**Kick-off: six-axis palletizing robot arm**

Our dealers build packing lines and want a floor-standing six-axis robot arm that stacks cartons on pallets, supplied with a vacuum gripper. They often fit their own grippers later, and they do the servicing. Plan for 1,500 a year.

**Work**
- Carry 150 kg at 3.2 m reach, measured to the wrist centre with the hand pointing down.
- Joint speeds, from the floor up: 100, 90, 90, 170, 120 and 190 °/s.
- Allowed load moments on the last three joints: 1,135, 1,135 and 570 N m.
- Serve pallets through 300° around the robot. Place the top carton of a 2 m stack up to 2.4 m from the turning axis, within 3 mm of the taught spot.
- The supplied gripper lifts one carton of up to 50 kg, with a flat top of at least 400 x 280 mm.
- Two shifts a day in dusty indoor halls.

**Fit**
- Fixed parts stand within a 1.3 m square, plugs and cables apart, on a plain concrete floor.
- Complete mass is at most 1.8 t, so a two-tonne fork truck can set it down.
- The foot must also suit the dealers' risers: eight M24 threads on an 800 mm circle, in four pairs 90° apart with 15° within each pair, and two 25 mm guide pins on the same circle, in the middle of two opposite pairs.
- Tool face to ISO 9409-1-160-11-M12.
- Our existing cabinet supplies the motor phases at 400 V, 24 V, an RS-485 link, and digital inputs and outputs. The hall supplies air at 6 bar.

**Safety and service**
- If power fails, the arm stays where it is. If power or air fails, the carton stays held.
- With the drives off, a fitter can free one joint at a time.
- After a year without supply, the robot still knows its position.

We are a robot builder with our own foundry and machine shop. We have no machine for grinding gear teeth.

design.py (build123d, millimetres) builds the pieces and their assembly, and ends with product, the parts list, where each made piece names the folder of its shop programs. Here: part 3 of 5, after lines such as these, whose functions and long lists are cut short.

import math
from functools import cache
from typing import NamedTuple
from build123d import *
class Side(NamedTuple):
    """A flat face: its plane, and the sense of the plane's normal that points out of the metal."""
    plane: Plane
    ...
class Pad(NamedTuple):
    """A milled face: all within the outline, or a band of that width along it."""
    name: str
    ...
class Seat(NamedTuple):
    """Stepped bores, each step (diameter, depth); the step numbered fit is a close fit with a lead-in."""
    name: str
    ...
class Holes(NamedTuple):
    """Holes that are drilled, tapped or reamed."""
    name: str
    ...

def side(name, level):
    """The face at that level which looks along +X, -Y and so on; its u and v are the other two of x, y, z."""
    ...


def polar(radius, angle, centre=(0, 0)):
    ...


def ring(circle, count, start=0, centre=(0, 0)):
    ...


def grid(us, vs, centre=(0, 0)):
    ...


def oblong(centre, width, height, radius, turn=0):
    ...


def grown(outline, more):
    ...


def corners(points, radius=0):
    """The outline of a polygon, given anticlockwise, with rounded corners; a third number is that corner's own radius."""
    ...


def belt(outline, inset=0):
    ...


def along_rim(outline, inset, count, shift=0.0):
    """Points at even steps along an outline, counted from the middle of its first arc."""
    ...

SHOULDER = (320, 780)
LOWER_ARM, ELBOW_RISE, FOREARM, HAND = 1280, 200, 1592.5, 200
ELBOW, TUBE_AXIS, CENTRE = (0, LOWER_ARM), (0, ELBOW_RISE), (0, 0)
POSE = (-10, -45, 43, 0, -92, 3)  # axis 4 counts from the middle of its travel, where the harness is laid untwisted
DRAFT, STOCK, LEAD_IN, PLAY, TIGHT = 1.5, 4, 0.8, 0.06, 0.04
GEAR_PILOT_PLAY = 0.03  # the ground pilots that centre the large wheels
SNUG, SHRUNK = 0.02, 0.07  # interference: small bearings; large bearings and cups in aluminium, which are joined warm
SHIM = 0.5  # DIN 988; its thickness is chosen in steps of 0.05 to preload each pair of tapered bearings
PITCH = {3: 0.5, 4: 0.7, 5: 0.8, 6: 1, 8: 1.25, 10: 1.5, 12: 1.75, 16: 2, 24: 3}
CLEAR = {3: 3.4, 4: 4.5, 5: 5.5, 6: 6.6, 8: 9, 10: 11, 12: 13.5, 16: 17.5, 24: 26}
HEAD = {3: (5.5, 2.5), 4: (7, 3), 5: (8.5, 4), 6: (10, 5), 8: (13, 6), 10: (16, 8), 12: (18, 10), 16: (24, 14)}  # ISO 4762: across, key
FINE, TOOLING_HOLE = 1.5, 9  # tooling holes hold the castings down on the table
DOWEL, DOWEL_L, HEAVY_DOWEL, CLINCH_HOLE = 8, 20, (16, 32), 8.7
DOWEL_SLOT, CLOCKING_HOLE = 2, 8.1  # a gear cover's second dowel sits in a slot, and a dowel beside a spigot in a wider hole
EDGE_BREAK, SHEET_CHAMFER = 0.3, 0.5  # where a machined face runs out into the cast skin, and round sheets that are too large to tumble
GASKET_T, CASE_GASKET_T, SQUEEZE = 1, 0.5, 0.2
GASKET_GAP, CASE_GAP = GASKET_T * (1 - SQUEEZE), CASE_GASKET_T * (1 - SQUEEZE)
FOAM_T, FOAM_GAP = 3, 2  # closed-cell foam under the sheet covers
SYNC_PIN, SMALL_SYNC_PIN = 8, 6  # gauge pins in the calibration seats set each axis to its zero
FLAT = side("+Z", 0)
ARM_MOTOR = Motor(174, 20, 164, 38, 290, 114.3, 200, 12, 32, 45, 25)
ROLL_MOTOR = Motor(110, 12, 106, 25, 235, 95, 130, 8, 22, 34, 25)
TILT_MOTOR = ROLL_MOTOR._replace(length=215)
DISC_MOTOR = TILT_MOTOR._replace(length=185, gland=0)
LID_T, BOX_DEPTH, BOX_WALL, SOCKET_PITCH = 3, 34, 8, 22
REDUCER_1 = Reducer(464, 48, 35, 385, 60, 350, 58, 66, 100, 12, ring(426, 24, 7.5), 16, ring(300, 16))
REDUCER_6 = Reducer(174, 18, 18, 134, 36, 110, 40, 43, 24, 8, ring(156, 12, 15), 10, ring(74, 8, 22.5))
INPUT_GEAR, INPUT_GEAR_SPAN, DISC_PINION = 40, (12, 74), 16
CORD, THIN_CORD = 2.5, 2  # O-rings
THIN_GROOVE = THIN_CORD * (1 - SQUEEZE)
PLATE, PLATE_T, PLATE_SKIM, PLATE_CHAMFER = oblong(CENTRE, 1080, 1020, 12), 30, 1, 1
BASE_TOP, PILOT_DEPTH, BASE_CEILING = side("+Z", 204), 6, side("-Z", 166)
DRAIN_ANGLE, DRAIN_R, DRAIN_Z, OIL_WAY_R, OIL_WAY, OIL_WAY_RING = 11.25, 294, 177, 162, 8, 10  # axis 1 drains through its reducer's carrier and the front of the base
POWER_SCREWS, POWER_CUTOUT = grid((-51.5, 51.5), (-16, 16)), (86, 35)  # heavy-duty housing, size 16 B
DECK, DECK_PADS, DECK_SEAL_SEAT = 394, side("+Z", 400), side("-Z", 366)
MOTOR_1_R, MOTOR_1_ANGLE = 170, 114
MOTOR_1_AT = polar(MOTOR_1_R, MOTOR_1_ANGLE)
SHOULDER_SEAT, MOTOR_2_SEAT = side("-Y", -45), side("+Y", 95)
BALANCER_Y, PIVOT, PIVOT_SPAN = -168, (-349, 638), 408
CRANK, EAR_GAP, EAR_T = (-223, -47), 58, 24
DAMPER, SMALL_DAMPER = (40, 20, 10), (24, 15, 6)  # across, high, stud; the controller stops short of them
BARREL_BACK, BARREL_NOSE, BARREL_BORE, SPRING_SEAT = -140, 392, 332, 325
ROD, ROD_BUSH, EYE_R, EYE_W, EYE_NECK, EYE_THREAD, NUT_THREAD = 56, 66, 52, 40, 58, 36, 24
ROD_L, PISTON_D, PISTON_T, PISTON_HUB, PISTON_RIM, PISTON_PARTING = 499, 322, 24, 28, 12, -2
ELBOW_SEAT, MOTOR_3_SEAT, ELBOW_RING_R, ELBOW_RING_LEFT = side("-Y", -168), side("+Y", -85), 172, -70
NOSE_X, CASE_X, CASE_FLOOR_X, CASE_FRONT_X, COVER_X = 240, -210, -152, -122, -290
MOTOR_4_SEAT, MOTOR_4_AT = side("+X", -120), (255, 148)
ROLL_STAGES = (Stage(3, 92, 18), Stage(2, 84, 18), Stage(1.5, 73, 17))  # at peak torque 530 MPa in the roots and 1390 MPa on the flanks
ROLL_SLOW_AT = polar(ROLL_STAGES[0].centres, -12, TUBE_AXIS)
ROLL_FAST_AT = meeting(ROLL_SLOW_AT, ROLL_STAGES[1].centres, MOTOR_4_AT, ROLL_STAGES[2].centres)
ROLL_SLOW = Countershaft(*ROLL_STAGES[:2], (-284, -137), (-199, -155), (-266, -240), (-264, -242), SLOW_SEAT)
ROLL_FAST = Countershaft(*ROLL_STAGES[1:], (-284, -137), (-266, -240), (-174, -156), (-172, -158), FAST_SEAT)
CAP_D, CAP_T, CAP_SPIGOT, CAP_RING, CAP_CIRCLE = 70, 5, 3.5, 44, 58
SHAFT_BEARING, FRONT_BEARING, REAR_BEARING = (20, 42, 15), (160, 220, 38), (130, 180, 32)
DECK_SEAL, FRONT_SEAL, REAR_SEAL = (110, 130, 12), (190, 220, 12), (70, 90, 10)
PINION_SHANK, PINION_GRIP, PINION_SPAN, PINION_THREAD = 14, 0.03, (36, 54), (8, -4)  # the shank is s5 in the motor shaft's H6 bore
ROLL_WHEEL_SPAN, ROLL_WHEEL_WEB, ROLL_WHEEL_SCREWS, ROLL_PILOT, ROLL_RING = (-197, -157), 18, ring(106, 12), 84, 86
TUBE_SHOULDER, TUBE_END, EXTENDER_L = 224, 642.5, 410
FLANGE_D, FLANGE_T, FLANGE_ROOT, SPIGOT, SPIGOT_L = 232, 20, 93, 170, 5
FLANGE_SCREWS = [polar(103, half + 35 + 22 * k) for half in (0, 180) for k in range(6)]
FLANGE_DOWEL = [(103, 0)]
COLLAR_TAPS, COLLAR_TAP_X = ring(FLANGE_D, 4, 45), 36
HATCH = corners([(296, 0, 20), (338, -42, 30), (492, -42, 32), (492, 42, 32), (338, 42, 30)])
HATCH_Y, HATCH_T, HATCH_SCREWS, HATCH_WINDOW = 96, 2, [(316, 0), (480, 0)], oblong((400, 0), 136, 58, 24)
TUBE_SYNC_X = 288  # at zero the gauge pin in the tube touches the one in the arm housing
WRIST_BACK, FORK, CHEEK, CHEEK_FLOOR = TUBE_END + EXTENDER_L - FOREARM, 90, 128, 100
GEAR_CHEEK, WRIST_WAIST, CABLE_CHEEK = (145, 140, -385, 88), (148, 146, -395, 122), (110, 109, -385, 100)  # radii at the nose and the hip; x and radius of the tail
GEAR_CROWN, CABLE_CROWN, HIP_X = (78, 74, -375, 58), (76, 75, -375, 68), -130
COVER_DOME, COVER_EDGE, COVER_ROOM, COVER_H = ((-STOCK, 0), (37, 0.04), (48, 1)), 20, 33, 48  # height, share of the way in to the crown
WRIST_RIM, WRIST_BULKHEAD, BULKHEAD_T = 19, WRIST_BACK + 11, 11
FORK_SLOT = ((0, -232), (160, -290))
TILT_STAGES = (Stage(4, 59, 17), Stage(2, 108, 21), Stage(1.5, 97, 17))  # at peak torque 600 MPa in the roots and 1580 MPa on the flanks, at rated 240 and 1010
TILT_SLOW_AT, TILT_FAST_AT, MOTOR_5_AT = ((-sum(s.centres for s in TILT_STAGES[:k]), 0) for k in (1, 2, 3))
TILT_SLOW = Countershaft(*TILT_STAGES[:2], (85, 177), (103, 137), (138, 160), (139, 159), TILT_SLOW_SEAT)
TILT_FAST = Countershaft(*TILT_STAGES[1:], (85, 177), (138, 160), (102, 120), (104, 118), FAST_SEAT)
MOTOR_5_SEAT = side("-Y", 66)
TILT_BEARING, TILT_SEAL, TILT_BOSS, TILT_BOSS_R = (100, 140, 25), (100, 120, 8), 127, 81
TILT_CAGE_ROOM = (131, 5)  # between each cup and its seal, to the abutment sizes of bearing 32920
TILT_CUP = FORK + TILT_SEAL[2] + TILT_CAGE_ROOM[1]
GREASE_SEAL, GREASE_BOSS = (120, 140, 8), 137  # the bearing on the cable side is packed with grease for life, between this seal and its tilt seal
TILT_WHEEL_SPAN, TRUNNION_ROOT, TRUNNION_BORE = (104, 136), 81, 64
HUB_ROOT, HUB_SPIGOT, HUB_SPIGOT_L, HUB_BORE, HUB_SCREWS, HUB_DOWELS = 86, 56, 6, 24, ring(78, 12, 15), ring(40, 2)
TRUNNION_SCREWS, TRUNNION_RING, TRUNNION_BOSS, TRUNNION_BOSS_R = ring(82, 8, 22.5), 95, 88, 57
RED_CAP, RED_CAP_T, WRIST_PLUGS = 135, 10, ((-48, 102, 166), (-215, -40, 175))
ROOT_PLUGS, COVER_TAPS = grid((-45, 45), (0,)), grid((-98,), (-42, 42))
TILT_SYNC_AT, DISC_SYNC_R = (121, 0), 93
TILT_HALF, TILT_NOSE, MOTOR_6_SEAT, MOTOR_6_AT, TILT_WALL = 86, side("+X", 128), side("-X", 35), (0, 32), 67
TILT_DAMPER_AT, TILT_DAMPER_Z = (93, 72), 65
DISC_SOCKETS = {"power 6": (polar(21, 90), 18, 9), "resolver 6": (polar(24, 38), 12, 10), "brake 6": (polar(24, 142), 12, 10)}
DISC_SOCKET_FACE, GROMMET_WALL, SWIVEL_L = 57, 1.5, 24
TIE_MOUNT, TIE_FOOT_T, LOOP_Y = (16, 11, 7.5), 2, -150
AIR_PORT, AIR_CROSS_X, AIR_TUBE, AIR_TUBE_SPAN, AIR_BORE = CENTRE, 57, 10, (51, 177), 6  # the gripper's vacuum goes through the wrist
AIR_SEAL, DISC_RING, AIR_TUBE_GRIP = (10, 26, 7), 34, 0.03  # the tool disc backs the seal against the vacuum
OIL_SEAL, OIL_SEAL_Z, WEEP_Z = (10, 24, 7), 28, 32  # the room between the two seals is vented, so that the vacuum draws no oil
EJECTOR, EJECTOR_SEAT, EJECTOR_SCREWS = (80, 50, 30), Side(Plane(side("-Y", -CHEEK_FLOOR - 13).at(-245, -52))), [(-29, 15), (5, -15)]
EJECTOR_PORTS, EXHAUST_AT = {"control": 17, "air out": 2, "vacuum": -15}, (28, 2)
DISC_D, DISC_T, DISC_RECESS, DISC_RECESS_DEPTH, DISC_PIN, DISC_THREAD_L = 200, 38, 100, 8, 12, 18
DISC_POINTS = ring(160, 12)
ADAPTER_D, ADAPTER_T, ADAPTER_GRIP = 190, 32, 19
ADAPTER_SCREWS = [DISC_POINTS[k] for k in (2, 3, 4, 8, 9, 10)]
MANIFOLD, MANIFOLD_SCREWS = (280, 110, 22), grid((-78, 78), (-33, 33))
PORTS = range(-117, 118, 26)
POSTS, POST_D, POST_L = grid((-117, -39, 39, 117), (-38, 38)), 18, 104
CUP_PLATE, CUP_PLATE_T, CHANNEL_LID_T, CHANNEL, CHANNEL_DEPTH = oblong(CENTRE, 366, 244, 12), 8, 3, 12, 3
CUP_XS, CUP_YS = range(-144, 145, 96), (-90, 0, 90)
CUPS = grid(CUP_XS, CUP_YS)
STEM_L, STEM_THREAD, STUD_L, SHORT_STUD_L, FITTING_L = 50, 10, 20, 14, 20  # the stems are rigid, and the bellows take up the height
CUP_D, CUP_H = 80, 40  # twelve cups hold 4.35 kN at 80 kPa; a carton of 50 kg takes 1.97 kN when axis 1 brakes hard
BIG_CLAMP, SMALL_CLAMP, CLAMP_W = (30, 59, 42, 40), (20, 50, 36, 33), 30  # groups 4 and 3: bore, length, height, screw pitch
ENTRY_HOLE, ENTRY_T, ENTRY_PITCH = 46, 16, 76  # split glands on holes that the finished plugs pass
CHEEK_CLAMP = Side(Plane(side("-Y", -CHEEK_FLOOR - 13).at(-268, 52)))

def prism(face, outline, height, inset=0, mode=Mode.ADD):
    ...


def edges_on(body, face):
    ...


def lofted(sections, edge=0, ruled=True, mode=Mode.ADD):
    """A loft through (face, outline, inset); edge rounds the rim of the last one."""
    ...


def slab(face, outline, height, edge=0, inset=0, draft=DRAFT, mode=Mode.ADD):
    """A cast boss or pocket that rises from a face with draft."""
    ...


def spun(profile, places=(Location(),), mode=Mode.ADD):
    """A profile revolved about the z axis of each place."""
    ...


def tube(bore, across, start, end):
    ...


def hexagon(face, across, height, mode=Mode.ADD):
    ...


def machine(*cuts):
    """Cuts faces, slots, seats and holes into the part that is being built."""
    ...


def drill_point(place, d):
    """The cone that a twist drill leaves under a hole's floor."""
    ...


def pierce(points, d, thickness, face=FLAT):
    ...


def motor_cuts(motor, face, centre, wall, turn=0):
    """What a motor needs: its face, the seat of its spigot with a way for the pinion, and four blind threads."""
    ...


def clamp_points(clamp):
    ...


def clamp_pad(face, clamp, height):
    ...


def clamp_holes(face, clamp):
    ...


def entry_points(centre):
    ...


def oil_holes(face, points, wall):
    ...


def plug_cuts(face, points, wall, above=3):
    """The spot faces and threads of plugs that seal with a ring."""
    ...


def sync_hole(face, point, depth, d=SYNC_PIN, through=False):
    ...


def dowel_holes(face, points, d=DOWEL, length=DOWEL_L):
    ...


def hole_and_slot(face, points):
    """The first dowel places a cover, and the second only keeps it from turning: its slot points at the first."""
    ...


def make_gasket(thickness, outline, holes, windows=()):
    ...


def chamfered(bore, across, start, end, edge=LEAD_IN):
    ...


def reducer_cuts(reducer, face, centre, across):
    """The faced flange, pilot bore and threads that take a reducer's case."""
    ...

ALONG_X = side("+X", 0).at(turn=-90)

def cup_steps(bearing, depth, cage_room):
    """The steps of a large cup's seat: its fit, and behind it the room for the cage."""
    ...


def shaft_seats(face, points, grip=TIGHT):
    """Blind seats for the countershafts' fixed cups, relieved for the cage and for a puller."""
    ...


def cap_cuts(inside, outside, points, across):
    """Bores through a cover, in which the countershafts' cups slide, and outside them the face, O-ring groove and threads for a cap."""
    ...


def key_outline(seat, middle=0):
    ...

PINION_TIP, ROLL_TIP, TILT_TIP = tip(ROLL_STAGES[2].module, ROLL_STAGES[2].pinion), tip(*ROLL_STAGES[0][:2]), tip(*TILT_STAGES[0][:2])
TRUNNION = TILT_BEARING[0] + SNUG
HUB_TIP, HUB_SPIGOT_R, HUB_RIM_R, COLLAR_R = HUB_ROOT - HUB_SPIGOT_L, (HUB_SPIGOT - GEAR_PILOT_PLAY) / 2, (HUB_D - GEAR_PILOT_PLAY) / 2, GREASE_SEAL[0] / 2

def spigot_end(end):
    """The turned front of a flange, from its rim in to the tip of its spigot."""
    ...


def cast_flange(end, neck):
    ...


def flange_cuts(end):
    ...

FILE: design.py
def turn_flange(end):
    """Turns a cast flange: its back for the screw heads, its rim, its face and its spigot."""
    back = end - FLANGE_T
    spun([(FLANGE_ROOT, back - 6), (FLANGE_ROOT, back), (FLANGE_D / 2 - LEAD_IN, back), (FLANGE_D / 2, back + LEAD_IN), *spigot_end(end),
          (0, end + SPIGOT_L), (0, end + 20), (130, end + 20), (130, back - 6)], [ALONG_X], Mode.SUBTRACT)


REAR_JOURNAL, FRONT_JOURNAL = REAR_BEARING[0] + SNUG, FRONT_BEARING[0] + SHRUNK
TUBE_JOURNALS = [(REAR_JOURNAL / 2 - 1, CASE_FLOOR_X), (REAR_JOURNAL / 2, CASE_FLOOR_X + 2), (REAR_JOURNAL / 2, -112), (66, -108), (66, 130), (79, 180), (FRONT_JOURNAL / 2, 184),
                 (FRONT_JOURNAL / 2, TUBE_SHOULDER), (89, TUBE_SHOULDER), (FRONT_SEAL[0] / 2, TUBE_SHOULDER + 3), (FRONT_SEAL[0] / 2, 262)]


@cache
def arm_tube_casting():
    front = TUBE_END + SPIGOT_L + 3
    with BuildPart() as arm:
        spun([(0, CASE_FLOOR_X - 3), (69, CASE_FLOOR_X - 3), (69, 128), (83, 178), (83, TUBE_SHOULDER - 4), (98, TUBE_SHOULDER - 2), (98, 250), (94.5, 256), (94.5, 500, 40), (87, 530, 40),
              *cast_flange(TUBE_END, 87), (0, front)], [ALONG_X])
        for name, way in (("+Y", 1), ("-Y", -1)):
            slab(side(name, 76 * way), HATCH, HATCH_Y - 76, inset=-6, draft=12)
            slab(side(name, 80 * way), oblong((562, 0), 40, 30, 9), 11, 2, draft=10)
            slab(side(name, 0), oblong((TUBE_SYNC_X, 95), 26, 22, 5), 18, 3)  # boss of the calibration seat
        spun([(0, -160), (38, -160), (38, -115), (55, -90), (55, 135), (68, 185), (68, 230), (84, 265), (84, 495), (75, 530), (75, front + 1), (0, front + 1)], [ALONG_X], Mode.SUBTRACT)
        prism(side("+Y", -110), HATCH_WINDOW, 220, mode=Mode.SUBTRACT)
    return arm.part


ARM_TUBE_CUTS = [*flange_cuts(TUBE_END),
                 Seat("wheel pilot", side("-X", CASE_FLOOR_X), [CENTRE], [(ROLL_RING + 2 * THIN_CORD, THIN_GROOVE), (ROLL_PILOT, 8)], 1),
                 sync_hole(side("+Z", 106), (TUBE_SYNC_X, SYNC_PIN), 14),
                 *[Holes("equipment boss", side(name, 0).up(91), [(562, 0)], 8, 10, "tap") for name in ("+Y", "-Y")],
                 Holes("wheel screws", side("-X", CASE_FLOOR_X), ROLL_WHEEL_SCREWS, 10, 20, "tap"),
                 *[Holes("hatch screws", side(name, HATCH_Y * way), HATCH_SCREWS, 6, 13, "tap", True) for name, way in (("+Y", 1), ("-Y", -1))]]


def make_arm_tube():
    with BuildPart() as arm:
        add(arm_tube_casting())
        spun([(0, CASE_FLOOR_X), *TUBE_JOURNALS, (120, TUBE_JOURNALS[-1][1]), (120, -170), (0, -170)], [ALONG_X], Mode.SUBTRACT)
        turn_flange(TUBE_END)
        machine(*ARM_TUBE_CUTS)
    return arm.part


@cache
def make_tube_hatch():
    with BuildPart() as hatch:
        prism(FLAT, HATCH, HATCH_T)
        pierce(HATCH_SCREWS, CLEAR[6], HATCH_T)
    return hatch.part


HATCH_GASKET = (FOAM_T, HATCH, [(HATCH_SCREWS, CLEAR[6])], [HATCH_WINDOW])


def make_hatch_gasket():
    return make_gasket(*HATCH_GASKET)


@cache
def extender_casting():
    with BuildPart() as extender:
        spun([(76, -3), (FLANGE_D / 2, -3), (FLANGE_D / 2, 52, 10), (86, 62, 8), *cast_flange(EXTENDER_L, 86), (76, EXTENDER_L + SPIGOT_L + 3)], [ALONG_X])
    return extender.part


def collar_cuts(face):
    rim = [Side(Plane((face.plane.origin.X + COLLAR_TAP_X, *p), z_dir=(0, *p))) for p in COLLAR_TAPS]
    return [Holes("flange screws", face, FLANGE_SCREWS, 12, 23, "tap"), dowel_holes(face, FLANGE_DOWEL), *[Holes("equipment", spot, [CENTRE], 8, 12, "tap") for spot in rim]]


EXTENDER_CUTS = [*flange_cuts(EXTENDER_L), *collar_cuts(side("-X", 0))]


def make_extender():
    with BuildPart() as extender:
        add(extender_casting())
        turn_flange(EXTENDER_L)
        machine(Seat("spigot seat", side("-X", 0), [CENTRE], [(FLANGE_D + 4, 0), (SPIGOT, SPIGOT_L + 1)], 1), *EXTENDER_CUTS)
        chamfer(max(edges_on(extender, side("-X", 0)), key=lambda edge: edge.length), LEAD_IN)
    return extender.part


# ---- Wrist
def cheek(nose, hip, tail_x, tail):
    return [(0, 0, nose), (HIP_X, 0, hip), (tail_x, 0, tail), (HIP_X, 0, hip)]


GEAR_FACE, CABLE_FACE = side("+Y", CHEEK), side("-Y", -CHEEK)
GEAR_SCREWS, GEAR_DOWELS, CABLE_SCREWS = along_rim(cheek(*GEAR_CHEEK), 10, 22, 0.5), along_rim(cheek(*GEAR_CHEEK), 10, 2), along_rim(cheek(*CABLE_CHEEK), 10, 10, 0.5)


@cache
def wrist_housing_casting():
    with BuildPart() as relief:  # room for the tool disc at the ends of the tilt
        revolve(Plane.XY * Face(belt(corners([(135, -80), (160, -104, 10), (214, -104, 10), (240, -80), (240, 80), (214, 104, 10), (160, 104, 10), (135, 80)]))), Axis.Y, 300)
    with BuildPart() as wrist:
        lofted([(CABLE_FACE.up(STOCK), cheek(*CABLE_CHEEK)), (side("+Y", 0), cheek(*WRIST_WAIST)), (GEAR_FACE.up(STOCK), cheek(*GEAR_CHEEK))], ruled=False)
        spun([(0, WRIST_BULKHEAD), (78, WRIST_BULKHEAD, 3), (80, WRIST_BACK - STOCK), (FLANGE_D / 2, WRIST_BACK - STOCK), (FLANGE_D / 2 + 1, -470, 200), (108, -385), (0, -385)], [ALONG_X])
        lofted([(side("+Z", z * way), corners([(root, -FORK, 42), (200, -FORK, 5), (200, FORK, 5), (root, FORK, 42)])) for way, (z, root) in ((-1, FORK_SLOT[1]), (1, FORK_SLOT[0]), (1, FORK_SLOT[1]))], mode=Mode.SUBTRACT)
        add(Rot(0, -150, 0) * relief.part, mode=Mode.SUBTRACT)
        slab(side("-Y", FORK + 2), [(*TILT_SLOW_AT, 35)], 32, 4)  # the dampers' stop
        slab(side("+X", CABLE_CHEEK[0] + 4), oblong((-FORK - 8.5, 0), 15, 32, 6), 20, 2, draft=4)  # lug for the vise
        slab(side("-Y", -FORK - 3), [(*TILT_SYNC_AT, 9)], 27, 2)  # boss of the calibration seat
        with BuildPart(mode=Mode.SUBTRACT):  # gear room
            floor = side("+Y", CHEEK_FLOOR)
            slab(floor, [(0, 0, TILT_TIP + 2.5)], 40, draft=-DRAFT)
            slab(floor, [(-100, 0, 36), (*TILT_FAST_AT, 79), (MOTOR_5_AT[0] - 22, 0, 58), (*TILT_FAST_AT, 79)], 40, draft=-DRAFT)
            slab(floor, [(0, 0, TILT_BOSS_R)], TILT_BOSS - CHEEK_FLOOR, draft=2, mode=Mode.SUBTRACT)
        with BuildPart(mode=Mode.SUBTRACT):  # motor and cable room
            floor = side("-Y", -CHEEK_FLOOR)
            slab(floor, [(0, 0, CABLE_CHEEK[0] - WRIST_RIM - 1)], 40, draft=-DRAFT)
            slab(floor, [(-60, 0, 68), (-385, 0, 81)], 40, draft=-DRAFT)
            slab(floor.up(10), cheek(*CABLE_CHEEK), 30, inset=WRIST_RIM - 1, draft=-DRAFT)
            slab(floor.up(1).flipped(), oblong((-372, 0), 164, 176, 44), CHEEK_FLOOR + 1 + 66 - STOCK, 8, draft=0)
            slab(side("+Y", -82), corners([(-405, -92), (-286, -106), (-246, 0, 60), (-286, 106), (-405, 92)], 20), 136, draft=0)
            spun([(0, WRIST_BULKHEAD + BULKHEAD_T), (84, WRIST_BULKHEAD + BULKHEAD_T, 12), (84, -430), (0, -430)], [ALONG_X])
        slab(floor, [(0, 0, TILT_BOSS_R)], GREASE_BOSS - CHEEK_FLOOR, draft=2)
        for name in ("+Y", "-Y"):
            for across, start in ((TILT_SEAL[1], FORK - 2), (TILT_BEARING[1], TILT_CUP + STOCK)):
                slab(side(name, 0).up(start), [(0, 0, across / 2 - STOCK - 1)], 36, draft=-DRAFT, mode=Mode.SUBTRACT)
        slab(EJECTOR_SEAT.up(-14), oblong(CENTRE, *EJECTOR[:2], 6), 14 + STOCK)
        clamp_pad(CHEEK_CLAMP, SMALL_CLAMP, 14)
    return wrist.part


WRIST_CUTS = [Pad("gear cheek", GEAR_FACE, grown(cheek(*GEAR_CHEEK), 3)),
              Pad("cable cheek", CABLE_FACE, grown(cheek(*CABLE_CHEEK), 3), WRIST_RIM + 5, ([(*CENTRE, TILT_BOSS_R + 1)],)),
              Pad("ejector seat", EJECTOR_SEAT, oblong(CENTRE, EJECTOR[0] + 4, EJECTOR[1] + 4, 10)),
              *[Seat("tilt bearing seat", side(name, 0).up(boss), [CENTRE], [*cup_steps(TILT_BEARING, boss - TILT_CUP, TILT_CAGE_ROOM), (TILT_SEAL[1], boss - FORK + 1)])
                for name, boss in (("+Y", TILT_BOSS), ("-Y", GREASE_BOSS))],
              shaft_seats(side("+Y", CHEEK_FLOOR), [TILT_SLOW_AT, TILT_FAST_AT]),
              *motor_cuts(TILT_MOTOR, MOTOR_5_SEAT, MOTOR_5_AT, 32),
              Seat("spigot seat", side("-X", WRIST_BACK), [CENTRE], [(FLANGE_D + 6, 0), (SPIGOT, SPIGOT_L + 1)], 1),
              sync_hole(side("-Y", -FORK - 30), TILT_SYNC_AT, 30, SMALL_SYNC_PIN, True),
              Holes("core vents", side("+X", FORK_SLOT[0][1]), ROOT_PLUGS, 12, 20, "tap", True, FINE),
              *collar_cuts(side("-X", WRIST_BACK)),
              Holes("gland", side("-X", WRIST_BULKHEAD), [CENTRE], 32, BULKHEAD_T, "tap", True, FINE),
              Holes("gear cover screws", GEAR_FACE, GEAR_SCREWS, 6, 13, "tap"),
              dowel_holes(GEAR_FACE, GEAR_DOWELS),
              Holes("cable cover screws", CABLE_FACE, CABLE_SCREWS, 6, 13, "tap"),
              Holes("ejector screws", EJECTOR_SEAT, EJECTOR_SCREWS, 5, 12, "tap"),
              Holes("exhaust", EJECTOR_SEAT, [EXHAUST_AT], 12, 28, through=True),
              clamp_holes(CHEEK_CLAMP, SMALL_CLAMP)]


def make_wrist_housing():
    with BuildPart() as wrist:
        add(wrist_housing_casting())
        machine(*WRIST_CUTS)
    return wrist.part


def dome_room(face, rim, crown):
    return [(face.up(-STOCK), cheek(*rim), WRIST_RIM), (face.up(COVER_ROOM), cheek(*rim), WRIST_RIM + 2), (face.up(COVER_H - 7), cheek(*crown), 4)]


def dome(face, rim, crown):
    """A wrist cover's shell."""
    with BuildPart(mode=Mode.PRIVATE) as shell:
        lofted([(face.up(height), cheek(*(a + (b - a) * share for a, b in zip(rim, crown)))) for height, share in COVER_DOME])
        fillet(edges_on(shell, face.up(COVER_DOME[1][0])), COVER_EDGE)
        lofted(dome_room(face, rim, crown), mode=Mode.SUBTRACT)
    add(shell.part)


WRIST_BOSS, TILT_CAP_SEAT = side("-Y", TILT_SLOW.ends[1] - SHAFT_BEARING[2] + 1), side("+Y", TILT_SLOW.ends[1] + SHIM + CAP_SPIGOT)

@cache
def wrist_gear_cover_casting():
    with BuildPart() as cover:
        dome(GEAR_FACE, GEAR_CHEEK, GEAR_CROWN)
        slab(GEAR_FACE.up(COVER_H - 2), [(0, 0, 75)], 5, 1.5, draft=15)
        for centre, radius in ((TILT_SLOW_AT, 44), (TILT_FAST_AT, 38)):
            slab(TILT_CAP_SEAT.up(-7), [(*centre, radius)], 9, 1.5, draft=15)
        for centre, radius in ((CENTRE, 76), (TILT_SLOW_AT, 38), (TILT_FAST_AT, 38), *((p, 9) for p in COVER_TAPS)):
            slab(WRIST_BOSS.up(-8), [(*centre, radius)], 8, draft=8)
        for x, z, y in WRIST_PLUGS:
            slab(side("-Y", y), [(x, z, 13)], 12, draft=8)
    return cover.part


def cover_cuts(face, rim, screws):
    return [Pad("joint face", face.flipped(), grown(cheek(*rim), 4), WRIST_RIM + 6),
            Seat("counterbores", face.up(19), screws, [(11, 0)], None, 24),
            Holes("screws", face.up(19), screws, CLEAR[6], 19, through=True)]


WRIST_GEAR_COVER_CUTS = [*cover_cuts(GEAR_FACE.up(CASE_GAP), GEAR_CHEEK, GEAR_SCREWS),
                         *cap_cuts(WRIST_BOSS, TILT_CAP_SEAT, [TILT_SLOW_AT, TILT_FAST_AT], 88),
                         *hole_and_slot(GEAR_FACE.up(CASE_GAP).flipped(), GEAR_DOWELS),
                         Seat("cap seat", GEAR_FACE.up(COVER_H + 3), [CENTRE], [(RED_CAP - 2 * TIGHT, RED_CAP_T), (RED_CAP - 10, 18)]),
                         Holes("equipment", GEAR_FACE.up(COVER_H), COVER_TAPS, 6, 7, "tap"),
                         *[cut for x, z, y in WRIST_PLUGS for cut in plug_cuts(side("+Y", y), [(x, z)], 12, 12)]]


def make_wrist_gear_cover():
    with BuildPart() as cover:
        add(wrist_gear_cover_casting())
        machine(*WRIST_GEAR_COVER_CUTS)
    return cover.part


@cache
def wrist_cable_cover_casting():
    with BuildPart() as cover:
        dome(CABLE_FACE.up(GASKET_GAP), CABLE_CHEEK, CABLE_CROWN)
    return cover.part


WRIST_CABLE_COVER_CUTS = cover_cuts(CABLE_FACE.up(GASKET_GAP), CABLE_CHEEK, CABLE_SCREWS)


def make_wrist_cable_cover():
    with BuildPart() as cover:
        add(wrist_cable_cover_casting())
        machine(*WRIST_CABLE_COVER_CUTS)
    return cover.part


WRIST_GASKET = (GASKET_T, cheek(*CABLE_CHEEK), [(CABLE_SCREWS, CLEAR[6])], [grown(cheek(*CABLE_CHEEK), 1 - WRIST_RIM)])
WRIST_GEAR_GASKET = (CASE_GASKET_T, cheek(*GEAR_CHEEK), [(GEAR_SCREWS, CLEAR[6]), (GEAR_DOWELS, DOWEL + 0.5)], [grown(cheek(*GEAR_CHEEK), -WRIST_RIM)])


def make_wrist_gasket():
    return make_gasket(*WRIST_GASKET)


def make_wrist_gear_gasket():
    return make_gasket(*WRIST_GEAR_GASKET)


@cache
def tilt_housing_casting():
    nose = TILT_NOSE.plane.origin.X + STOCK
    with BuildPart() as tilt:
        spun([(0, 31), (80, 31), (87.5, 62, 20), (87.5, nose), (0, nose)], [ALONG_X])
        for name, lobe in (("+Y", []), ("-Y", [(AIR_CROSS_X, AIR_PORT[1], 10)])):
            slab(side(name, 0), corners([(-62, -62, 40), (75, -70, 12), (75, 74, 12), (-62, 66, 40)]), TILT_HALF - 3, 6)
            slab(side(name, 0).up(TILT_HALF - 6), [(0, 0, TRUNNION_BOSS_R), *lobe], TRUNNION_BOSS - TILT_HALF + 6 + STOCK)
        prism(MOTOR_6_SEAT.up(STOCK).flipped(), oblong(MOTOR_6_AT, 122, 122, 16), 36)
        prism(side("+Z", -TILT_DAMPER_Z), oblong(TILT_DAMPER_AT, 30, 27, 6), 2 * TILT_DAMPER_Z)
        for name in ("+Y", "-Y"):
            slab(side(name, 0), corners([(60, 80), (126, 80), (126, 122), (104, 122), (96, 98), (60, 98)], 5), 17, 3)  # pad of the oil plug, and lug of the tooling hole
            slab(side(name, 0), oblong((115, -98), 22, 40, 5), 14, 3)
        prism(MOTOR_6_SEAT.up(STOCK), oblong(MOTOR_6_AT, 118, 118, 12), 110, mode=Mode.SUBTRACT)
        spun([(0, TILT_WALL), (62, TILT_WALL, 6), (63, nose + 1), (0, nose + 1)], [ALONG_X], Mode.SUBTRACT)
    return tilt.part


TILT_CUTS = [*reducer_cuts(REDUCER_6, TILT_NOSE, CENTRE, 180),
             *motor_cuts(DISC_MOTOR, MOTOR_6_SEAT, MOTOR_6_AT, 29),
             Seat("hub seat", side("+Y", TRUNNION_BOSS), [CENTRE], [(120, 0), (TRUNNION + 0.2, TRUNNION_BOSS - HUB_ROOT), (HUB_SPIGOT, TRUNNION_BOSS - HUB_TIP + 1)], 2),
             Seat("trunnion seat", side("-Y", -TRUNNION_BOSS), [CENTRE], [(138, 0), (TRUNNION + GEAR_PILOT_PLAY, TRUNNION_BOSS - TRUNNION_ROOT)], 1),
             Holes("tooling holes", side("+X", 126), [(0, 110), (0, -107)], TOOLING_HOLE, 30, through=True),
             sync_hole(side("-Y", -87.5), TILT_SYNC_AT, 10, SMALL_SYNC_PIN),
             sync_hole(side("+X", 126), (0, -DISC_SYNC_R), 22, SMALL_SYNC_PIN, True),
             Holes("hub screws", side("+Y", HUB_ROOT), HUB_SCREWS, 12, 20, "tap", past=1),  # the motor's pocket lies under six of them
             Holes("trunnion screws", side("-Y", -TRUNNION_ROOT), TRUNNION_SCREWS, 8, 14, "tap"),
             dowel_holes(side("+Y", HUB_TIP - 1), HUB_DOWELS, CLOCKING_HOLE),
             *[Holes("motor plug", side("-Y", -TRUNNION_ROOT), [at], plug + 2 * GROMMET_WALL, 22, through=True) for at, plug, _ in DISC_SOCKETS.values()],
             Holes("air port", side("-Y", -TRUNNION_ROOT), [AIR_PORT], 10, 6, "tap", fine=1),
             Holes("air gallery", side("-X", -61), [(-70, AIR_PORT[1])], 9, 61 + AIR_CROSS_X + 3),
             Holes("gallery plug", side("-X", -61), [(-70, AIR_PORT[1])], 10, 11, "tap", fine=1),
             Holes("air crossing", side("-Y", -TRUNNION_BOSS), [(AIR_CROSS_X, AIR_PORT[1])], 7, TRUNNION_BOSS - 1),
             Holes("crossing plug", side("-Y", -TRUNNION_BOSS), [(AIR_CROSS_X, AIR_PORT[1])], 8, 12, "tap", fine=1),
             Holes("air tube seat", side("+X", TILT_WALL), [CENTRE], AIR_TUBE, TILT_WALL - AIR_TUBE_SPAN[0], "ream"),
             *[Holes("damper", side(name, TILT_DAMPER_Z * way), [TILT_DAMPER_AT], SMALL_DAMPER[2], 10, "tap") for name, way in (("+Z", 1), ("-Z", -1))],
             oil_holes(side("+Z", 98), [(79, 0)], 37)]


def make_tilt_housing():
    with BuildPart() as tilt:
        add(tilt_housing_casting())
        machine(*TILT_CUTS)
        drill_point(side("+X", AIR_TUBE_SPAN[0] - 0.5).at(), AIR_TUBE - 0.2)
    return tilt.part


AIR_TUBE_PROFILE = chamfered(AIR_BORE, AIR_TUBE + AIR_TUBE_GRIP, *AIR_TUBE_SPAN, 0.5)
AIR_TUBE_CUTS = [Holes("inlet", side("+Y", AIR_TUBE / 2), [(0, AIR_CROSS_X)], 5.5, AIR_TUBE, through=True)]


def make_air_tube():
    with BuildPart() as pipe:
        spun(AIR_TUBE_PROFILE)
        machine(*AIR_TUBE_CUTS)
    return pipe.part


DISC_FLOOR = DISC_T - PILOT_DEPTH
DISC_PROFILE = [(6, DISC_RECESS_DEPTH), (DISC_RECESS / 2, DISC_RECESS_DEPTH), (DISC_RECESS / 2, LEAD_IN), (DISC_RECESS / 2 + LEAD_IN, 0), (DISC_D / 2 - 1.5, 0), (DISC_D / 2, 1.5), (DISC_D / 2, DISC_T - 3), (DISC_D / 2 - 3, DISC_T),
                (REDUCER_6.carrier / 2 + LEAD_IN, DISC_T), (REDUCER_6.carrier / 2, DISC_T - LEAD_IN), (REDUCER_6.carrier / 2, DISC_FLOOR), (DISC_RING / 2 + THIN_CORD, DISC_FLOOR),
                (DISC_RING / 2 + THIN_CORD, DISC_FLOOR - THIN_GROOVE), (AIR_SEAL[1] / 2, DISC_FLOOR - THIN_GROOVE), (AIR_SEAL[1] / 2, DISC_FLOOR - AIR_SEAL[2]), (6, DISC_FLOOR - AIR_SEAL[2])]
DISC_SCREW_SEAT = side("-Z", DISC_RECESS_DEPTH + 11)
DISC_CUTS = [Seat("counterbores", DISC_SCREW_SEAT, REDUCER_6.out_points, [(17, 0)], None, 12),
             Holes("screws", DISC_SCREW_SEAT, REDUCER_6.out_points, CLEAR[10], 13, through=True),
             Holes("tool screws", FLAT.flipped(), DISC_POINTS[1:], 12, DISC_THREAD_L + 1, "tap"),
             Holes("tool pin", FLAT.flipped(), DISC_POINTS[:1], DISC_PIN, 14, "ream"),
             sync_hole(FLAT.up(DISC_T), (-DISC_SYNC_R, 0), 10, SMALL_SYNC_PIN)]


def make_tool_disc():
    with BuildPart() as disc:
        spun(DISC_PROFILE)
        machine(*DISC_CUTS)
    return disc.part


# ---- Gripper: the vacuum comes down the middle, and goes through manifold, posts, channels and stems to the cups
AIR_RING = (8, 2)
ADAPTER_PROFILE = [(AIR_BORE / 2, 1.6 - ADAPTER_T), (6.2, 1.6 - ADAPTER_T), (6.2, -ADAPTER_T), (ADAPTER_D / 2 - 2, -ADAPTER_T), (ADAPTER_D / 2, 2 - ADAPTER_T), (ADAPTER_D / 2, -1), (ADAPTER_D / 2 - 1, 0),
                   ((DISC_RECESS - PLAY) / 2, 0), ((DISC_RECESS - PLAY) / 2, 6.9), (DISC_RECESS / 2 - 1, 7.9), (9.2, 7.9), (9.2, 6.4), (AIR_BORE / 2, 6.4)]
ADAPTER_CUTS = [Holes("tool pin", FLAT, DISC_POINTS[:1], DISC_PIN, 14, "ream"),
                Seat("counterbores", side("-Z", -ADAPTER_GRIP), ADAPTER_SCREWS, [(20, 0)], None, 14),
                Holes("screws", side("-Z", -ADAPTER_GRIP), ADAPTER_SCREWS, CLEAR[12], ADAPTER_GRIP, through=True),
                Holes("manifold screws", side("-Z", -ADAPTER_T), MANIFOLD_SCREWS, 8, 21, "tap")]


def make_gripper_adapter():
    with BuildPart() as adapter:
        spun(ADAPTER_PROFILE)
        machine(*ADAPTER_CUTS)
    return adapter.part


PORT_POINTS = grid(PORTS, (MANIFOLD[2] / 2 + 3,))
PORT_SIDES = [side("+Y", MANIFOLD[1] / 2), side("-Y", -MANIFOLD[1] / 2)]
GALLERY_POINT = (0, MANIFOLD[2] / 2 + 1)
GALLERY_SIDES = [side("+X", MANIFOLD[0] / 2), side("-X", -MANIFOLD[0] / 2)]
MANIFOLD_CUTS = [Holes("screws", FLAT.flipped(), MANIFOLD_SCREWS, CLEAR[8], MANIFOLD[2], through=True),
                 Holes("vacuum", FLAT.up(MANIFOLD[2]), [CENTRE], AIR_BORE, 10),
                 Holes("posts", FLAT.flipped(), POSTS, STEM_THREAD, SHORT_STUD_L + 0.5, "tap"),
                 *[Holes("gallery", face, [GALLERY_POINT], 10.5, MANIFOLD[0] / 2 + 1) for face in GALLERY_SIDES],
                 *[Holes("gallery plugs", face, [GALLERY_POINT], 12, 11, "tap", fine=FINE) for face in GALLERY_SIDES],
                 *[Holes("ports", face, PORT_POINTS, 7, MANIFOLD[1] / 2 + 1) for face in PORT_SIDES],
                 *[Holes("port plugs", face, PORT_POINTS, 8, 9, "tap", fine=1) for face in PORT_SIDES]]


def make_manifold():
    with BuildPart() as manifold:
        prism(FLAT, oblong(CENTRE, *MANIFOLD[:2], 0), MANIFOLD[2])
        machine(*MANIFOLD_CUTS)
    return manifold.part


def stud(start, end):
    """A threaded end from its shoulder to its tip, with a relief and a chamfer."""
    way, r = math.copysign(1, end - start), STEM_THREAD / 2
    return [(r - 1, start), (r - 1, start + 3 * way), (r, start + 3 * way), (r, end - way), (r - 1, end)]


STEM_BORE = 5
POST_PROFILE = [(STEM_BORE / 2, -STUD_L), *stud(0, -STUD_L)[::-1], (POST_D / 2, 0), (POST_D / 2, POST_L), *stud(POST_L, POST_L + SHORT_STUD_L), (STEM_BORE / 2, POST_L + SHORT_STUD_L)]
STEM_PROFILE = [(STEM_BORE / 2, -STEM_L - SHORT_STUD_L), *stud(-STEM_L, -STEM_L - SHORT_STUD_L)[::-1], (6.5, -STEM_L), (6.5, -11), (POST_D / 2, -8), (POST_D / 2, 0), *stud(0, STUD_L), (STEM_BORE / 2, STUD_L)]
POST_CUTS = [Holes("cross hole", side("+Y", STEM_THREAD / 2), [(0, -CHANNEL_LID_T - GASKET_GAP - CHANNEL_DEPTH / 2)], 3, STEM_THREAD, through=True)]
STEM_CUTS = [Holes("cross hole", side("+X", STEM_THREAD / 2), [(0, CUP_PLATE_T - CHANNEL_DEPTH / 2)], 3, STEM_THREAD, through=True)]
CHANNELS = [((CUP_XS[0] - 8, y), (CUP_XS[-1] + 8, y)) for y in CUP_YS] + [((x, CUP_YS[0]), (x, CUP_YS[-1])) for x, _ in POSTS[::2]]


@cache
def make_gripper_post():
    with BuildPart() as post:
        spun(POST_PROFILE)
        machine(*POST_CUTS)
    return post.part


@cache
def make_cup_stem():
    with BuildPart() as stem:
        spun(STEM_PROFILE)
        machine(*STEM_CUTS)
    return stem.part


def make_cup_sheet(thickness, *chamfered_faces):
    with BuildPart() as sheet:
        prism(FLAT, CUP_PLATE, thickness)
        for face in chamfered_faces:
            chamfer(edges_on(sheet, face), SHEET_CHAMFER)
        pierce(CUPS + POSTS, STEM_THREAD + 0.5, thickness)
    return sheet.part


def make_cup_plate():
    with BuildPart() as plate:
        add(make_cup_sheet(CUP_PLATE_T, FLAT, FLAT.up(CUP_PLATE_T)))
        for ends in CHANNELS:
            prism(side("-Z", CUP_PLATE_T), [(*end, CHANNEL / 2) for end in ends], CHANNEL_DEPTH, mode=Mode.SUBTRACT)
    return plate.part


def make_channel_lid():
    return make_cup_sheet(CHANNEL_LID_T, FLAT.up(CHANNEL_LID_T))


def make_channel_gasket():
    return make_cup_sheet(GASKET_T)


# ---- Bought units and standard parts
def labelled(part, label):
    part.label = label
    return part


@cache
def cap_screw(size, length, grade=""):
    across, key = HEAD[size]
    with BuildPart() as screw:
        spun([(0, -length), (size / 2 - 0.4, -length), (size / 2, 0.4 - length), (size / 2, 0), (across / 2, 0), (across / 2, 0.9 * size), (across / 2 - 0.1 * size, size), (0, size)])
        hexagon(side("-Z", size), key, 0.55 * size, Mode.SUBTRACT)
    return labelled(screw.part, f"ISO4762 M{size}x{length} {grade}".strip())


@cache
def button_screw(size, length):
    across, key = {4: (7.6, 2.5), 5: (9.5, 3), 6: (10.5, 4)}[size]
    with BuildPart() as screw:
        spun([(0, -length), (size / 2, -length), (size / 2, 0), (across / 2, 0), (across / 2, 0.1 * size), (0.36 * size, 0.55 * size), (0, 0.55 * size)])
        hexagon(side("-Z", 0.55 * size), key * 0.9, 0.35 * size, Mode.SUBTRACT)
    return labelled(screw.part, f"ISO7380 M{size}x{length}")


@cache
def set_screw(size, length):
    return labelled(taper_plug(size, length), f"ISO4026 M{size}x{length}")


def round_part(profile, label=""):
    with BuildPart() as part:
        spun(profile)
    return labelled(part.part, label)


def hexagon_part(profile, across, height, label="", bore=0):
    with BuildPart() as part:
        hexagon(FLAT, across, height)
        spun(profile)
        if bore:
            spun(tube(0, *bore), mode=Mode.SUBTRACT)
    return labelled(part.part, label)


def dowel(d, length):
    return round_part(chamfered(0, d, 0, length, d / 10), f"ISO2338 {d}x{length}")


def o_ring(bore, cord=CORD):
    with BuildPart() as seal:
        Torus((bore + cord) / 2, cord / 2)
    return labelled(seal.part, f"ORING {bore:g}x{cord:g}")


def snap_ring(bore, wire, gap=4):
    with BuildPart() as clip:
        Torus((bore + wire) / 2, wire / 2)
        with Locations((bore / 2, 0, 0)):
            Box(4 * wire, gap, 2 * wire, mode=Mode.SUBTRACT)
    return clip.part


def shim(bore, across):
    return round_part(tube(bore + 0.2, across - 0.2, 0, SHIM))


def taper_plug(size, length):
    with BuildPart() as plug:
        spun(chamfered(0, size, -length, 0, 0.6))
        hexagon(FLAT.flipped(), size / 2, length / 2, Mode.SUBTRACT)
    return plug.part


def lip_seal(bore, across, width):
    a, b = bore / 2, across / 2
    return round_part([(a + 0.6, 0), (b, 0), (b, width), (b - 1.2, width), (b - 1.2, 1.5), (a + 2, 1.5), (a + 2, width - 1), (a, width - 1), (a, width - 2.5)])


def bearing_ring(size, outer):
    """The cup, or the cone with its rollers; the cone's back is on top."""
    a, b, width = size[0] / 2, size[1] / 2, size[2]
    low, high = a + 0.66 * (b - a), a + 0.88 * (b - a)
    if outer:
        return round_part([(low, 0), (b, 0, 1), (b, width), (high, width)])
    rib, race = a + 0.35 * (b - a), lambda f: (low + (high - low) * f - 0.04, width * f)
    return round_part([(a, 0), (rib, 0), (rib, 0.12 * width), race(0.12), race(0.88), (rib, 0.88 * width), (rib, width), (a, width, 1)])


def make_key(seat):
    with BuildPart() as key:
        prism(side("+X", 0), key_outline(seat), seat.key[1])
    return key.part


def make_oil_plug():
    with BuildPart() as plug:
        spun([(0, -10.5), (6, -10.5), (6, 0), (8.5, 0), (8.5, 3.9), (7.9, 4.5), (0, 4.5)])
        hexagon(side("-Z", 4.5), 6, 7, Mode.SUBTRACT)
    return plug.part


def make_flanged_gland(bore):
    body = (0, 0, ENTRY_HOLE / 2 + 6)
    with BuildPart() as gland:
        prism(FLAT, [circle for ear in entry_points(CENTRE) for circle in ((*ear, 9), body)], ENTRY_T)
        pierce([CENTRE], bore, ENTRY_T)
        pierce(entry_points(CENTRE), CLEAR[6], ENTRY_T)
    return gland.part


def make_gland(thread, bore):
    return hexagon_part([(0, -8), (thread / 2, -8), (thread / 2, 8), (thread / 2 + 2, 8), (thread / 2 + 2, 18, 3), (0, 18)], thread + 4, 5, bore=(bore, -9, 19))


def make_clamp(clamp):
    bore, length, height, _ = clamp
    with BuildPart() as halves:
        prism(FLAT, oblong(CENTRE, CLAMP_W, length, 4), height)
        machine(Holes("bore", side("+X", CLAMP_W / 2), [(0, height / 2)], bore, CLAMP_W, through=True))
        pierce(clamp_points(clamp), CLEAR[6], height)
    return halves.part


def make_grommet(plug):
    return round_part(chamfered(plug, plug + 2 * GROMMET_WALL + 0.7, -10, 0, 0.5))


def make_tie_mount():
    length, width, height = TIE_MOUNT
    with BuildPart() as mount:
        prism(FLAT, oblong(CENTRE, length, width, 2), height)
        prism(side("+Y", -width / 2), oblong((0, height - 2.2), 5.2, 1.6, 0), width, mode=Mode.SUBTRACT)
        pierce([CENTRE], CLEAR[4], height)
        spun(tube(0, 8, TIE_FOOT_T, height), mode=Mode.SUBTRACT)
    return mount.part


def make_damper(damper):
    across, height, thread = damper
    return round_part([(0, -thread), (thread / 2, -thread), (thread / 2, 0), (across / 2, 0), (across / 2, height, 3), (0, height)])


def motor_outline(motor):
    a, b = motor.body / 2, motor.body / 2 - motor.notch
    return corners([(a, -b), (a, b), (b, a), (-b, a), (-a, b), (-a, -b), (-b, -a), (b, -a)], 10)


def lid_points(motor):
    return grid((-0.18 * motor.body, 0.18 * motor.body), (BOX_WALL / 2 + 0.5 - motor.body / 2, motor.body / 2 - BOX_WALL / 2 - 0.5))


def motor_room(motor):
    """Radius, rear and front of the room that holds stator, brake and resolver."""
    return motor.body / 2 - 6, LID_T + BOX_DEPTH + 4 - motor.length, -motor.flange_t - 4


def box_middle(motor):
    return LID_T + BOX_DEPTH / 2 - motor.length


def socket_face(motor):
    return BOX_WALL + 13 - motor.body / 2


def round_socket(place, plug, depth):
    """The ring that a round plug's shell enters, about the contact insert."""
    spun(tube(plug - 4, plug + 0.4, -depth, 0), [place], Mode.SUBTRACT)


def make_motor_housing(motor):
    radius, rear, front = motor_room(motor)
    back = side("+Z", LID_T - motor.length)
    with BuildPart() as housing:
        prism(FLAT.flipped(), oblong(CENTRE, motor.flange, motor.flange, 11), motor.flange_t)
        prism(FLAT.flipped(), motor_outline(motor), motor.length - LID_T)
        with BuildPart(mode=Mode.SUBTRACT):  # seam of the connection box
            prism(side("-Z", rear - 1), motor_outline(motor), 1, -1)
            prism(side("-Z", rear - 1), motor_outline(motor), 1, 1, Mode.SUBTRACT)
        spun(tube(0, motor.spigot - PLAY, 0, 4))
        spun(tube(motor.spigot - PLAY, motor.spigot + 2.7 * CORD, -0.8 * CORD, 0), mode=Mode.SUBTRACT)
        spun([(0, rear), (radius, rear), (radius, front), ((motor.shaft + PLAY) / 2, front), ((motor.shaft + PLAY) / 2, 5), (0, 5)], mode=Mode.SUBTRACT)
        spun(tube(0, motor.notch * 0.9, rear, -motor.flange_t), [Pos(*p) for p in ring(motor.circle + 4, 4, 45)], Mode.SUBTRACT)
        pierce(ring(motor.circle, 4, 45), CLEAR[motor.screw], motor.flange_t, FLAT.flipped())
        prism(back, motor_outline(motor), BOX_DEPTH, BOX_WALL + 1, Mode.SUBTRACT)
        machine(Holes("lid screws", back.flipped(), lid_points(motor), 4, 10, "tap"))
        if motor.gland:
            sockets = side("-X", socket_face(motor))
            prism(sockets, oblong((0, box_middle(motor) + 4), 2 * SOCKET_PITCH + 2, BOX_DEPTH - 8, 0), 13)
            prism(sockets, oblong((SOCKET_PITCH / 2, box_middle(motor)), 13.2, 13.4, 0), 11, mode=Mode.SUBTRACT)
            prism(sockets, oblong((-SOCKET_PITCH / 2, box_middle(motor)), 19.3, 7.3, 0), 6, mode=Mode.SUBTRACT)
            machine(Holes("gland", side("+X", motor.body / 2), [(0, box_middle(motor))], motor.gland, BOX_WALL + 1, through=True))
        else:
            sockets, trunnion = side("-X", -DISC_SOCKET_FACE), (-MOTOR_6_AT[1], -MOTOR_6_SEAT.plane.origin.X)
            prism(sockets.flipped(), oblong((trunnion[0] + 20, trunnion[1]), 26, 54, 4), 7)
            for (x, z), plug, depth in DISC_SOCKETS.values():
                round_socket(sockets.at(trunnion[0] + z, trunnion[1] + x), plug, depth)
    return housing.part


def motor_threads(motor):
    back = LID_T - motor.length
    gland = [thread(False, motor.gland, (motor.body / 2, 0, box_middle(motor)), (motor.body / 2 - BOX_WALL - 1, 0, box_middle(motor)), FINE)]
    return [thread(False, 4, (*p, back), (*p, back + 10)) for p in lid_points(motor)] + gland * bool(motor.gland)


def make_stator(motor):
    radius, rear, front = motor_room(motor)
    return round_part([(0.62 * radius, rear + 44), (radius - 4, rear + 44), (radius - 4, rear + 54), (radius, rear + 54), (radius, front - 12), (radius - 4, front - 12), (radius - 4, front - 2), (0.62 * radius, front - 2)])


def make_rotor(motor):
    (radius, rear, front), r = motor_room(motor), motor.shaft / 2
    nose = [(PINION_SHANK / 2, motor.shaft_l), (PINION_SHANK / 2, PINION_THREAD[0]), *((2.5, z) for z in PINION_THREAD), (0, PINION_THREAD[1])] if motor.shaft < 30 else [(0, motor.shaft_l)]
    return round_part([(0, rear + 1), (r, rear + 1), (r, rear + 54), (0.62 * radius - 0.8, rear + 54), (0.62 * radius - 0.8, front - 12), (r + 3, front - 12), (r + 3, front - 0.1), (r, front - 0.1), (r, motor.shaft_l), *nose])


def make_brake(motor):
    radius, rear, _ = motor_room(motor)
    return round_part(tube(motor.shaft + PLAY, 2 * radius, rear + 17, rear + 41))


def make_resolver(motor):
    rear = motor_room(motor)[1]
    return round_part(tube(motor.shaft + 0.6, motor.shaft + 30, rear, rear + 15))


def make_motor_lid(motor):
    with BuildPart() as lid:
        prism(FLAT, motor_outline(motor), LID_T, -1.5)
        pierce(lid_points(motor), CLEAR[4], LID_T)
    return lid.part


def make_large_motor_lid():
    return make_motor_lid(ARM_MOTOR)


def make_small_motor_lid():
    return make_motor_lid(ROLL_MOTOR)


LARGE_LID_GASKET, SMALL_LID_GASKET = ((GASKET_T, grown(motor_outline(motor), 1.5), [(lid_points(motor), CLEAR[4])]) for motor in (ARM_MOTOR, ROLL_MOTOR))


def make_large_lid_gasket():
    return make_gasket(*LARGE_LID_GASKET)


def make_small_lid_gasket():
    return make_gasket(*SMALL_LID_GASKET)


def main_bearing_spans(reducer):
    width = reducer.pilot / 18
    return (2 - reducer.pilot_l, 2 - reducer.pilot_l + width), (reducer.out - 16 - width, reducer.out - 16)


def race_pockets(reducer, radius, depth):
    return [point for a, b in main_bearing_spans(reducer) for point in ((radius, a), (radius + depth, a), (radius + depth, b), (radius, b))]


def make_reducer_case(reducer):
    bore, pilot, nose = reducer.carrier / 2 + 0.3, (reducer.pilot - PLAY) / 2, max(reducer.out - 10, reducer.flange_t + 1)
    groove = pilot + 1.35 * CORD
    with BuildPart() as case:
        spun([(bore, -reducer.pilot_l), (pilot - 1, -reducer.pilot_l), (pilot, 1 - reducer.pilot_l), (pilot, 0.8 * CORD), (groove, 0.8 * CORD), (groove, 0), (reducer.flange / 2, 0), (reducer.flange / 2, reducer.flange_t, 2),
              (pilot - 3, reducer.flange_t), (pilot - 3, nose), (bore, nose), *race_pockets(reducer, bore, 5)[::-1]])
        pierce(reducer.case_points, CLEAR[reducer.case_screw], reducer.flange_t)
        if reducer.grip < reducer.flange_t:
            machine(Seat("counterbores", FLAT.up(reducer.grip), reducer.case_points, [(20, 0)], None, 20))
    return case.part


def make_main_bearing(reducer):
    start, end = main_bearing_spans(reducer)[0]
    return round_part(tube(reducer.carrier - 12, reducer.carrier + 10.6, 0.03, end - start - 0.03))


def make_reducer_carrier(reducer):
    r, bore = (reducer.carrier - PLAY) / 2, reducer.bore / 2
    sleeve = [(bore, -148), (DECK_SEAL[0] / 2, -148), (DECK_SEAL[0] / 2, -reducer.back)] if reducer is REDUCER_1 else [(bore, -reducer.back)]
    with BuildPart() as carrier:
        spun([*sleeve, (r, -reducer.back), *race_pockets(reducer, r, -6), (r, reducer.out - 1), (r - 1, reducer.out), (bore, reducer.out)])
        machine(Holes("screws", FLAT.up(reducer.out), reducer.out_points, reducer.out_screw, 1.7 * reducer.out_screw + 1))
        if reducer is REDUCER_1:  # the ring that keeps the centre gear, and the way to the drain
            spun(tube(DECK_SEAL[0] - 1, DECK_SEAL[0] + 10, -reducer.back - 25, -reducer.back - 22.2))
            steps = [(OIL_WAY_RING + 2 * THIN_CORD, THIN_GROOVE), (OIL_WAY, reducer.out + reducer.back + 1)]
            machine(Seat("oil way", FLAT.up(reducer.out), [polar(OIL_WAY_R, -DRAIN_ANGLE)], steps, None))
        elif reducer is REDUCER_6:
            spun(tube(0, reducer.bore + 6.4, 21 - reducer.back, 25.4 - reducer.back), mode=Mode.SUBTRACT)
            machine(Holes("weep hole", side("+X", r), [(0, WEEP_Z)], 3, r))
        else:
            spun(tube(0, reducer.bore, reducer.out - 8, reducer.out))
    return carrier.part


def carrier_threads(reducer):
    return [thread(False, reducer.out_screw, (*p, reducer.out), (*p, reducer.out - 1.7 * reducer.out_screw - 1)) for p in reducer.out_points]


def make_input_gear():
    (start, end), r = INPUT_GEAR_SPAN, (ARM_MOTOR.shaft - TIGHT) / 2
    return round_part([(r, start), (INPUT_GEAR / 2, start), (INPUT_GEAR / 2, end - 1), (INPUT_GEAR / 2 - 1, end), (0, end), (0, ARM_MOTOR.shaft_l), (r, ARM_MOTOR.shaft_l)])


def make_disc_centre_gear():
    bore, hub, rim = AIR_TUBE / 2 + 0.5, (REDUCER_6.bore - PLAY) / 2, MOTOR_6_AT[1] - DISC_PINION / 2 - 0.2
    return round_part([(bore, -25), (hub + 3, -25), (hub + 3, -21), (hub, -21), (hub, 0), (rim, 0), (rim, 14), (bore, 14)])


def make_power_socket():
    with BuildPart() as socket:
        prism(FLAT, oblong(CENTRE, 113, 43, 4), 4)
        prism(FLAT, oblong(CENTRE, 93, 43, 5), 29)
        prism(FLAT.up(10), oblong(CENTRE, 85, 35, 3), 20, mode=Mode.SUBTRACT)
        prism(FLAT.flipped(), oblong(CENTRE, POWER_CUTOUT[0] - 2, POWER_CUTOUT[1] - 2, 3), 20)
        pierce(POWER_SCREWS, CLEAR[4], 4)
    return socket.part


def block(length, width, height):
    with BuildPart() as part:
        prism(FLAT, oblong(CENTRE, length, width, 3), height)
    return part.part


def make_ejector():
    length, width, height = EJECTOR
    front, ports = side("+X", length / 2), {name: [(v, height / 2)] for name, v in EJECTOR_PORTS.items()}
    with BuildPart() as ejector:
        prism(FLAT, oblong(CENTRE, length, width, 1), height)
        pierce(EJECTOR_SCREWS, CLEAR[5], height)
        round_socket(front.at(*ports["control"][0]), 11, 7)
        machine(Holes("ports", front, ports["air out"] + ports["vacuum"], AIR_BORE, 18),
                Holes("suction", side("-Y", EJECTOR_PORTS["vacuum"]), [(EXHAUST_AT[0], height / 2)], AIR_BORE, EXHAUST_AT[1] - EJECTOR_PORTS["vacuum"]),
                Holes("exhaust", FLAT.flipped(), [EXHAUST_AT], 10, 20))
    return ejector.part


def make_cup():
    r = CUP_D / 2
    return round_part([(4.8, 0), (16, 0), (16, -6), (r - 4, -15, 2), (r - 14, -25, 2), (r, 1 - CUP_H), (r, -CUP_H), (r - 2, -CUP_H), (r - 18, -25), (r - 10, -15), (12, -7), (4.8, -7)])


def thread(male, d, start, end, pitch=0):
    return {"male": male, "d": d, "pitch": pitch or PITCH[d], "from": start, "to": end}


def stub(d, length, pitch=0):
    return [thread(True, d, (0, 0, 0), (0, 0, -length), pitch)]


# ---- The links in the pose
BASE = Pos(0, 0, PLATE_T - PLATE_SKIM) * Rot(0, 0, -90)
FRAME = BASE * Rot(0, 0, POSE[0])
ARM = FRAME * Pos(SHOULDER[0], 0, SHOULDER[1]) * Rot(0, POSE[1], 0)
HOUSING = ARM * Pos(0, 0, LOWER_ARM) * Rot(0, POSE[2], 0)
TUBE = HOUSING * Pos(0, 0, ELBOW_RISE) * Rot(POSE[3], 0, 0)
WRIST = TUBE * Pos(FOREARM, 0, 0)
TILT = WRIST * Rot(0, -POSE[4], 0)
DISC = TILT * Rot(POSE[5], 0, 0)
GRIP = DISC * Pos(HAND, 0, 0) * Rot(0, -90, 0)
CRANK_AT = (FRAME.inverse() * ARM * Pos(CRANK[0], 0, CRANK[1])).position - Vector(PIVOT[0], 0, PIVOT[1])
BALANCER = FRAME * Pos(PIVOT[0], BALANCER_Y, PIVOT[1]) * Rot(0, -math.degrees(math.atan2(CRANK_AT.Z, CRANK_AT.X)), 0)
PISTON_X = CRANK_AT.length - EYE_NECK - ROD_L
SPRING_FITTED = round(SPRING_SEAT + PISTON_HUB - PISTON_X, 2)
LINKS = {"base": BASE, "frame": FRAME, "lower arm": ARM, "arm housing": HOUSING, "wrist": WRIST, "tilt housing": TILT, "tool": GRIP, "balancer": BALANCER, "balancer rod": BALANCER,
         "motor 1": FRAME, "centre gear 1": FRAME, "motor 2": FRAME, "motor 3": HOUSING, "motor 4": HOUSING, "roll slow shaft": HOUSING, "roll fast shaft": HOUSING,
         "motor 5": WRIST, "tilt slow shaft": WRIST, "tilt fast shaft": WRIST, "motor 6": TILT, "centre gear 6": TILT}


def meshed(stages, centres, turn):
    """The angle of each pinion in a train whose output wheel stands at turn, so that teeth meet gaps."""
    turns = []
    for stage, a, b in zip(stages, centres, centres[1:]):
        line = math.degrees(math.atan2(b[1] - a[1], b[0] - a[0]))
        turn = line + 180 + (180 - (turn - line) * stage.wheel) / stage.pinion
        turns.append(turn)
    return turns


ROLL_TURNS = meshed(ROLL_STAGES, (TUBE_AXIS, ROLL_SLOW_AT, ROLL_FAST_AT, MOTOR_4_AT), POSE[3])
TILT_TURNS = meshed(TILT_STAGES, (CENTRE, TILT_SLOW_AT, TILT_FAST_AT, MOTOR_5_AT), POSE[4])
MOTORS = {1: (ARM_MOTOR, "frame", DECK_PADS.flipped().at(*MOTOR_1_AT, MOTOR_1_ANGLE + 180)),
          2: (ARM_MOTOR, "frame", MOTOR_2_SEAT.flipped().at(*SHOULDER, 180)),
          3: (ARM_MOTOR, "arm housing", MOTOR_3_SEAT.flipped().at()),
          4: (ROLL_MOTOR, "arm housing", MOTOR_4_SEAT.flipped().at(*MOTOR_4_AT, 180)),
          5: (TILT_MOTOR, "wrist", MOTOR_5_SEAT.flipped().at(*MOTOR_5_AT)),
          6: (DISC_MOTOR, "tilt housing", MOTOR_6_SEAT.flipped().at(*MOTOR_6_AT))}

SHAFTS = {"roll slow shaft": (ROLL_SLOW, "arm housing", side("+X", 0).at(*ROLL_SLOW_AT, ROLL_TURNS[0])),
          "roll fast shaft": (ROLL_FAST, "arm housing", side("+X", 0).at(*ROLL_FAST_AT, ROLL_TURNS[1])),
          "tilt slow shaft": (TILT_SLOW, "wrist", side("+Y", 0).at(*TILT_SLOW_AT, TILT_TURNS[0])),
          "tilt fast shaft": (TILT_FAST, "wrist", side("+Y", 0).at(*TILT_FAST_AT, TILT_TURNS[1]))}
REAR_ANGLE = Location(Plane((COVER_X, 0, ELBOW_RISE - SMALL_CLAMP[2] / 2), (0, 0, 1), (-1, 0, 0)))
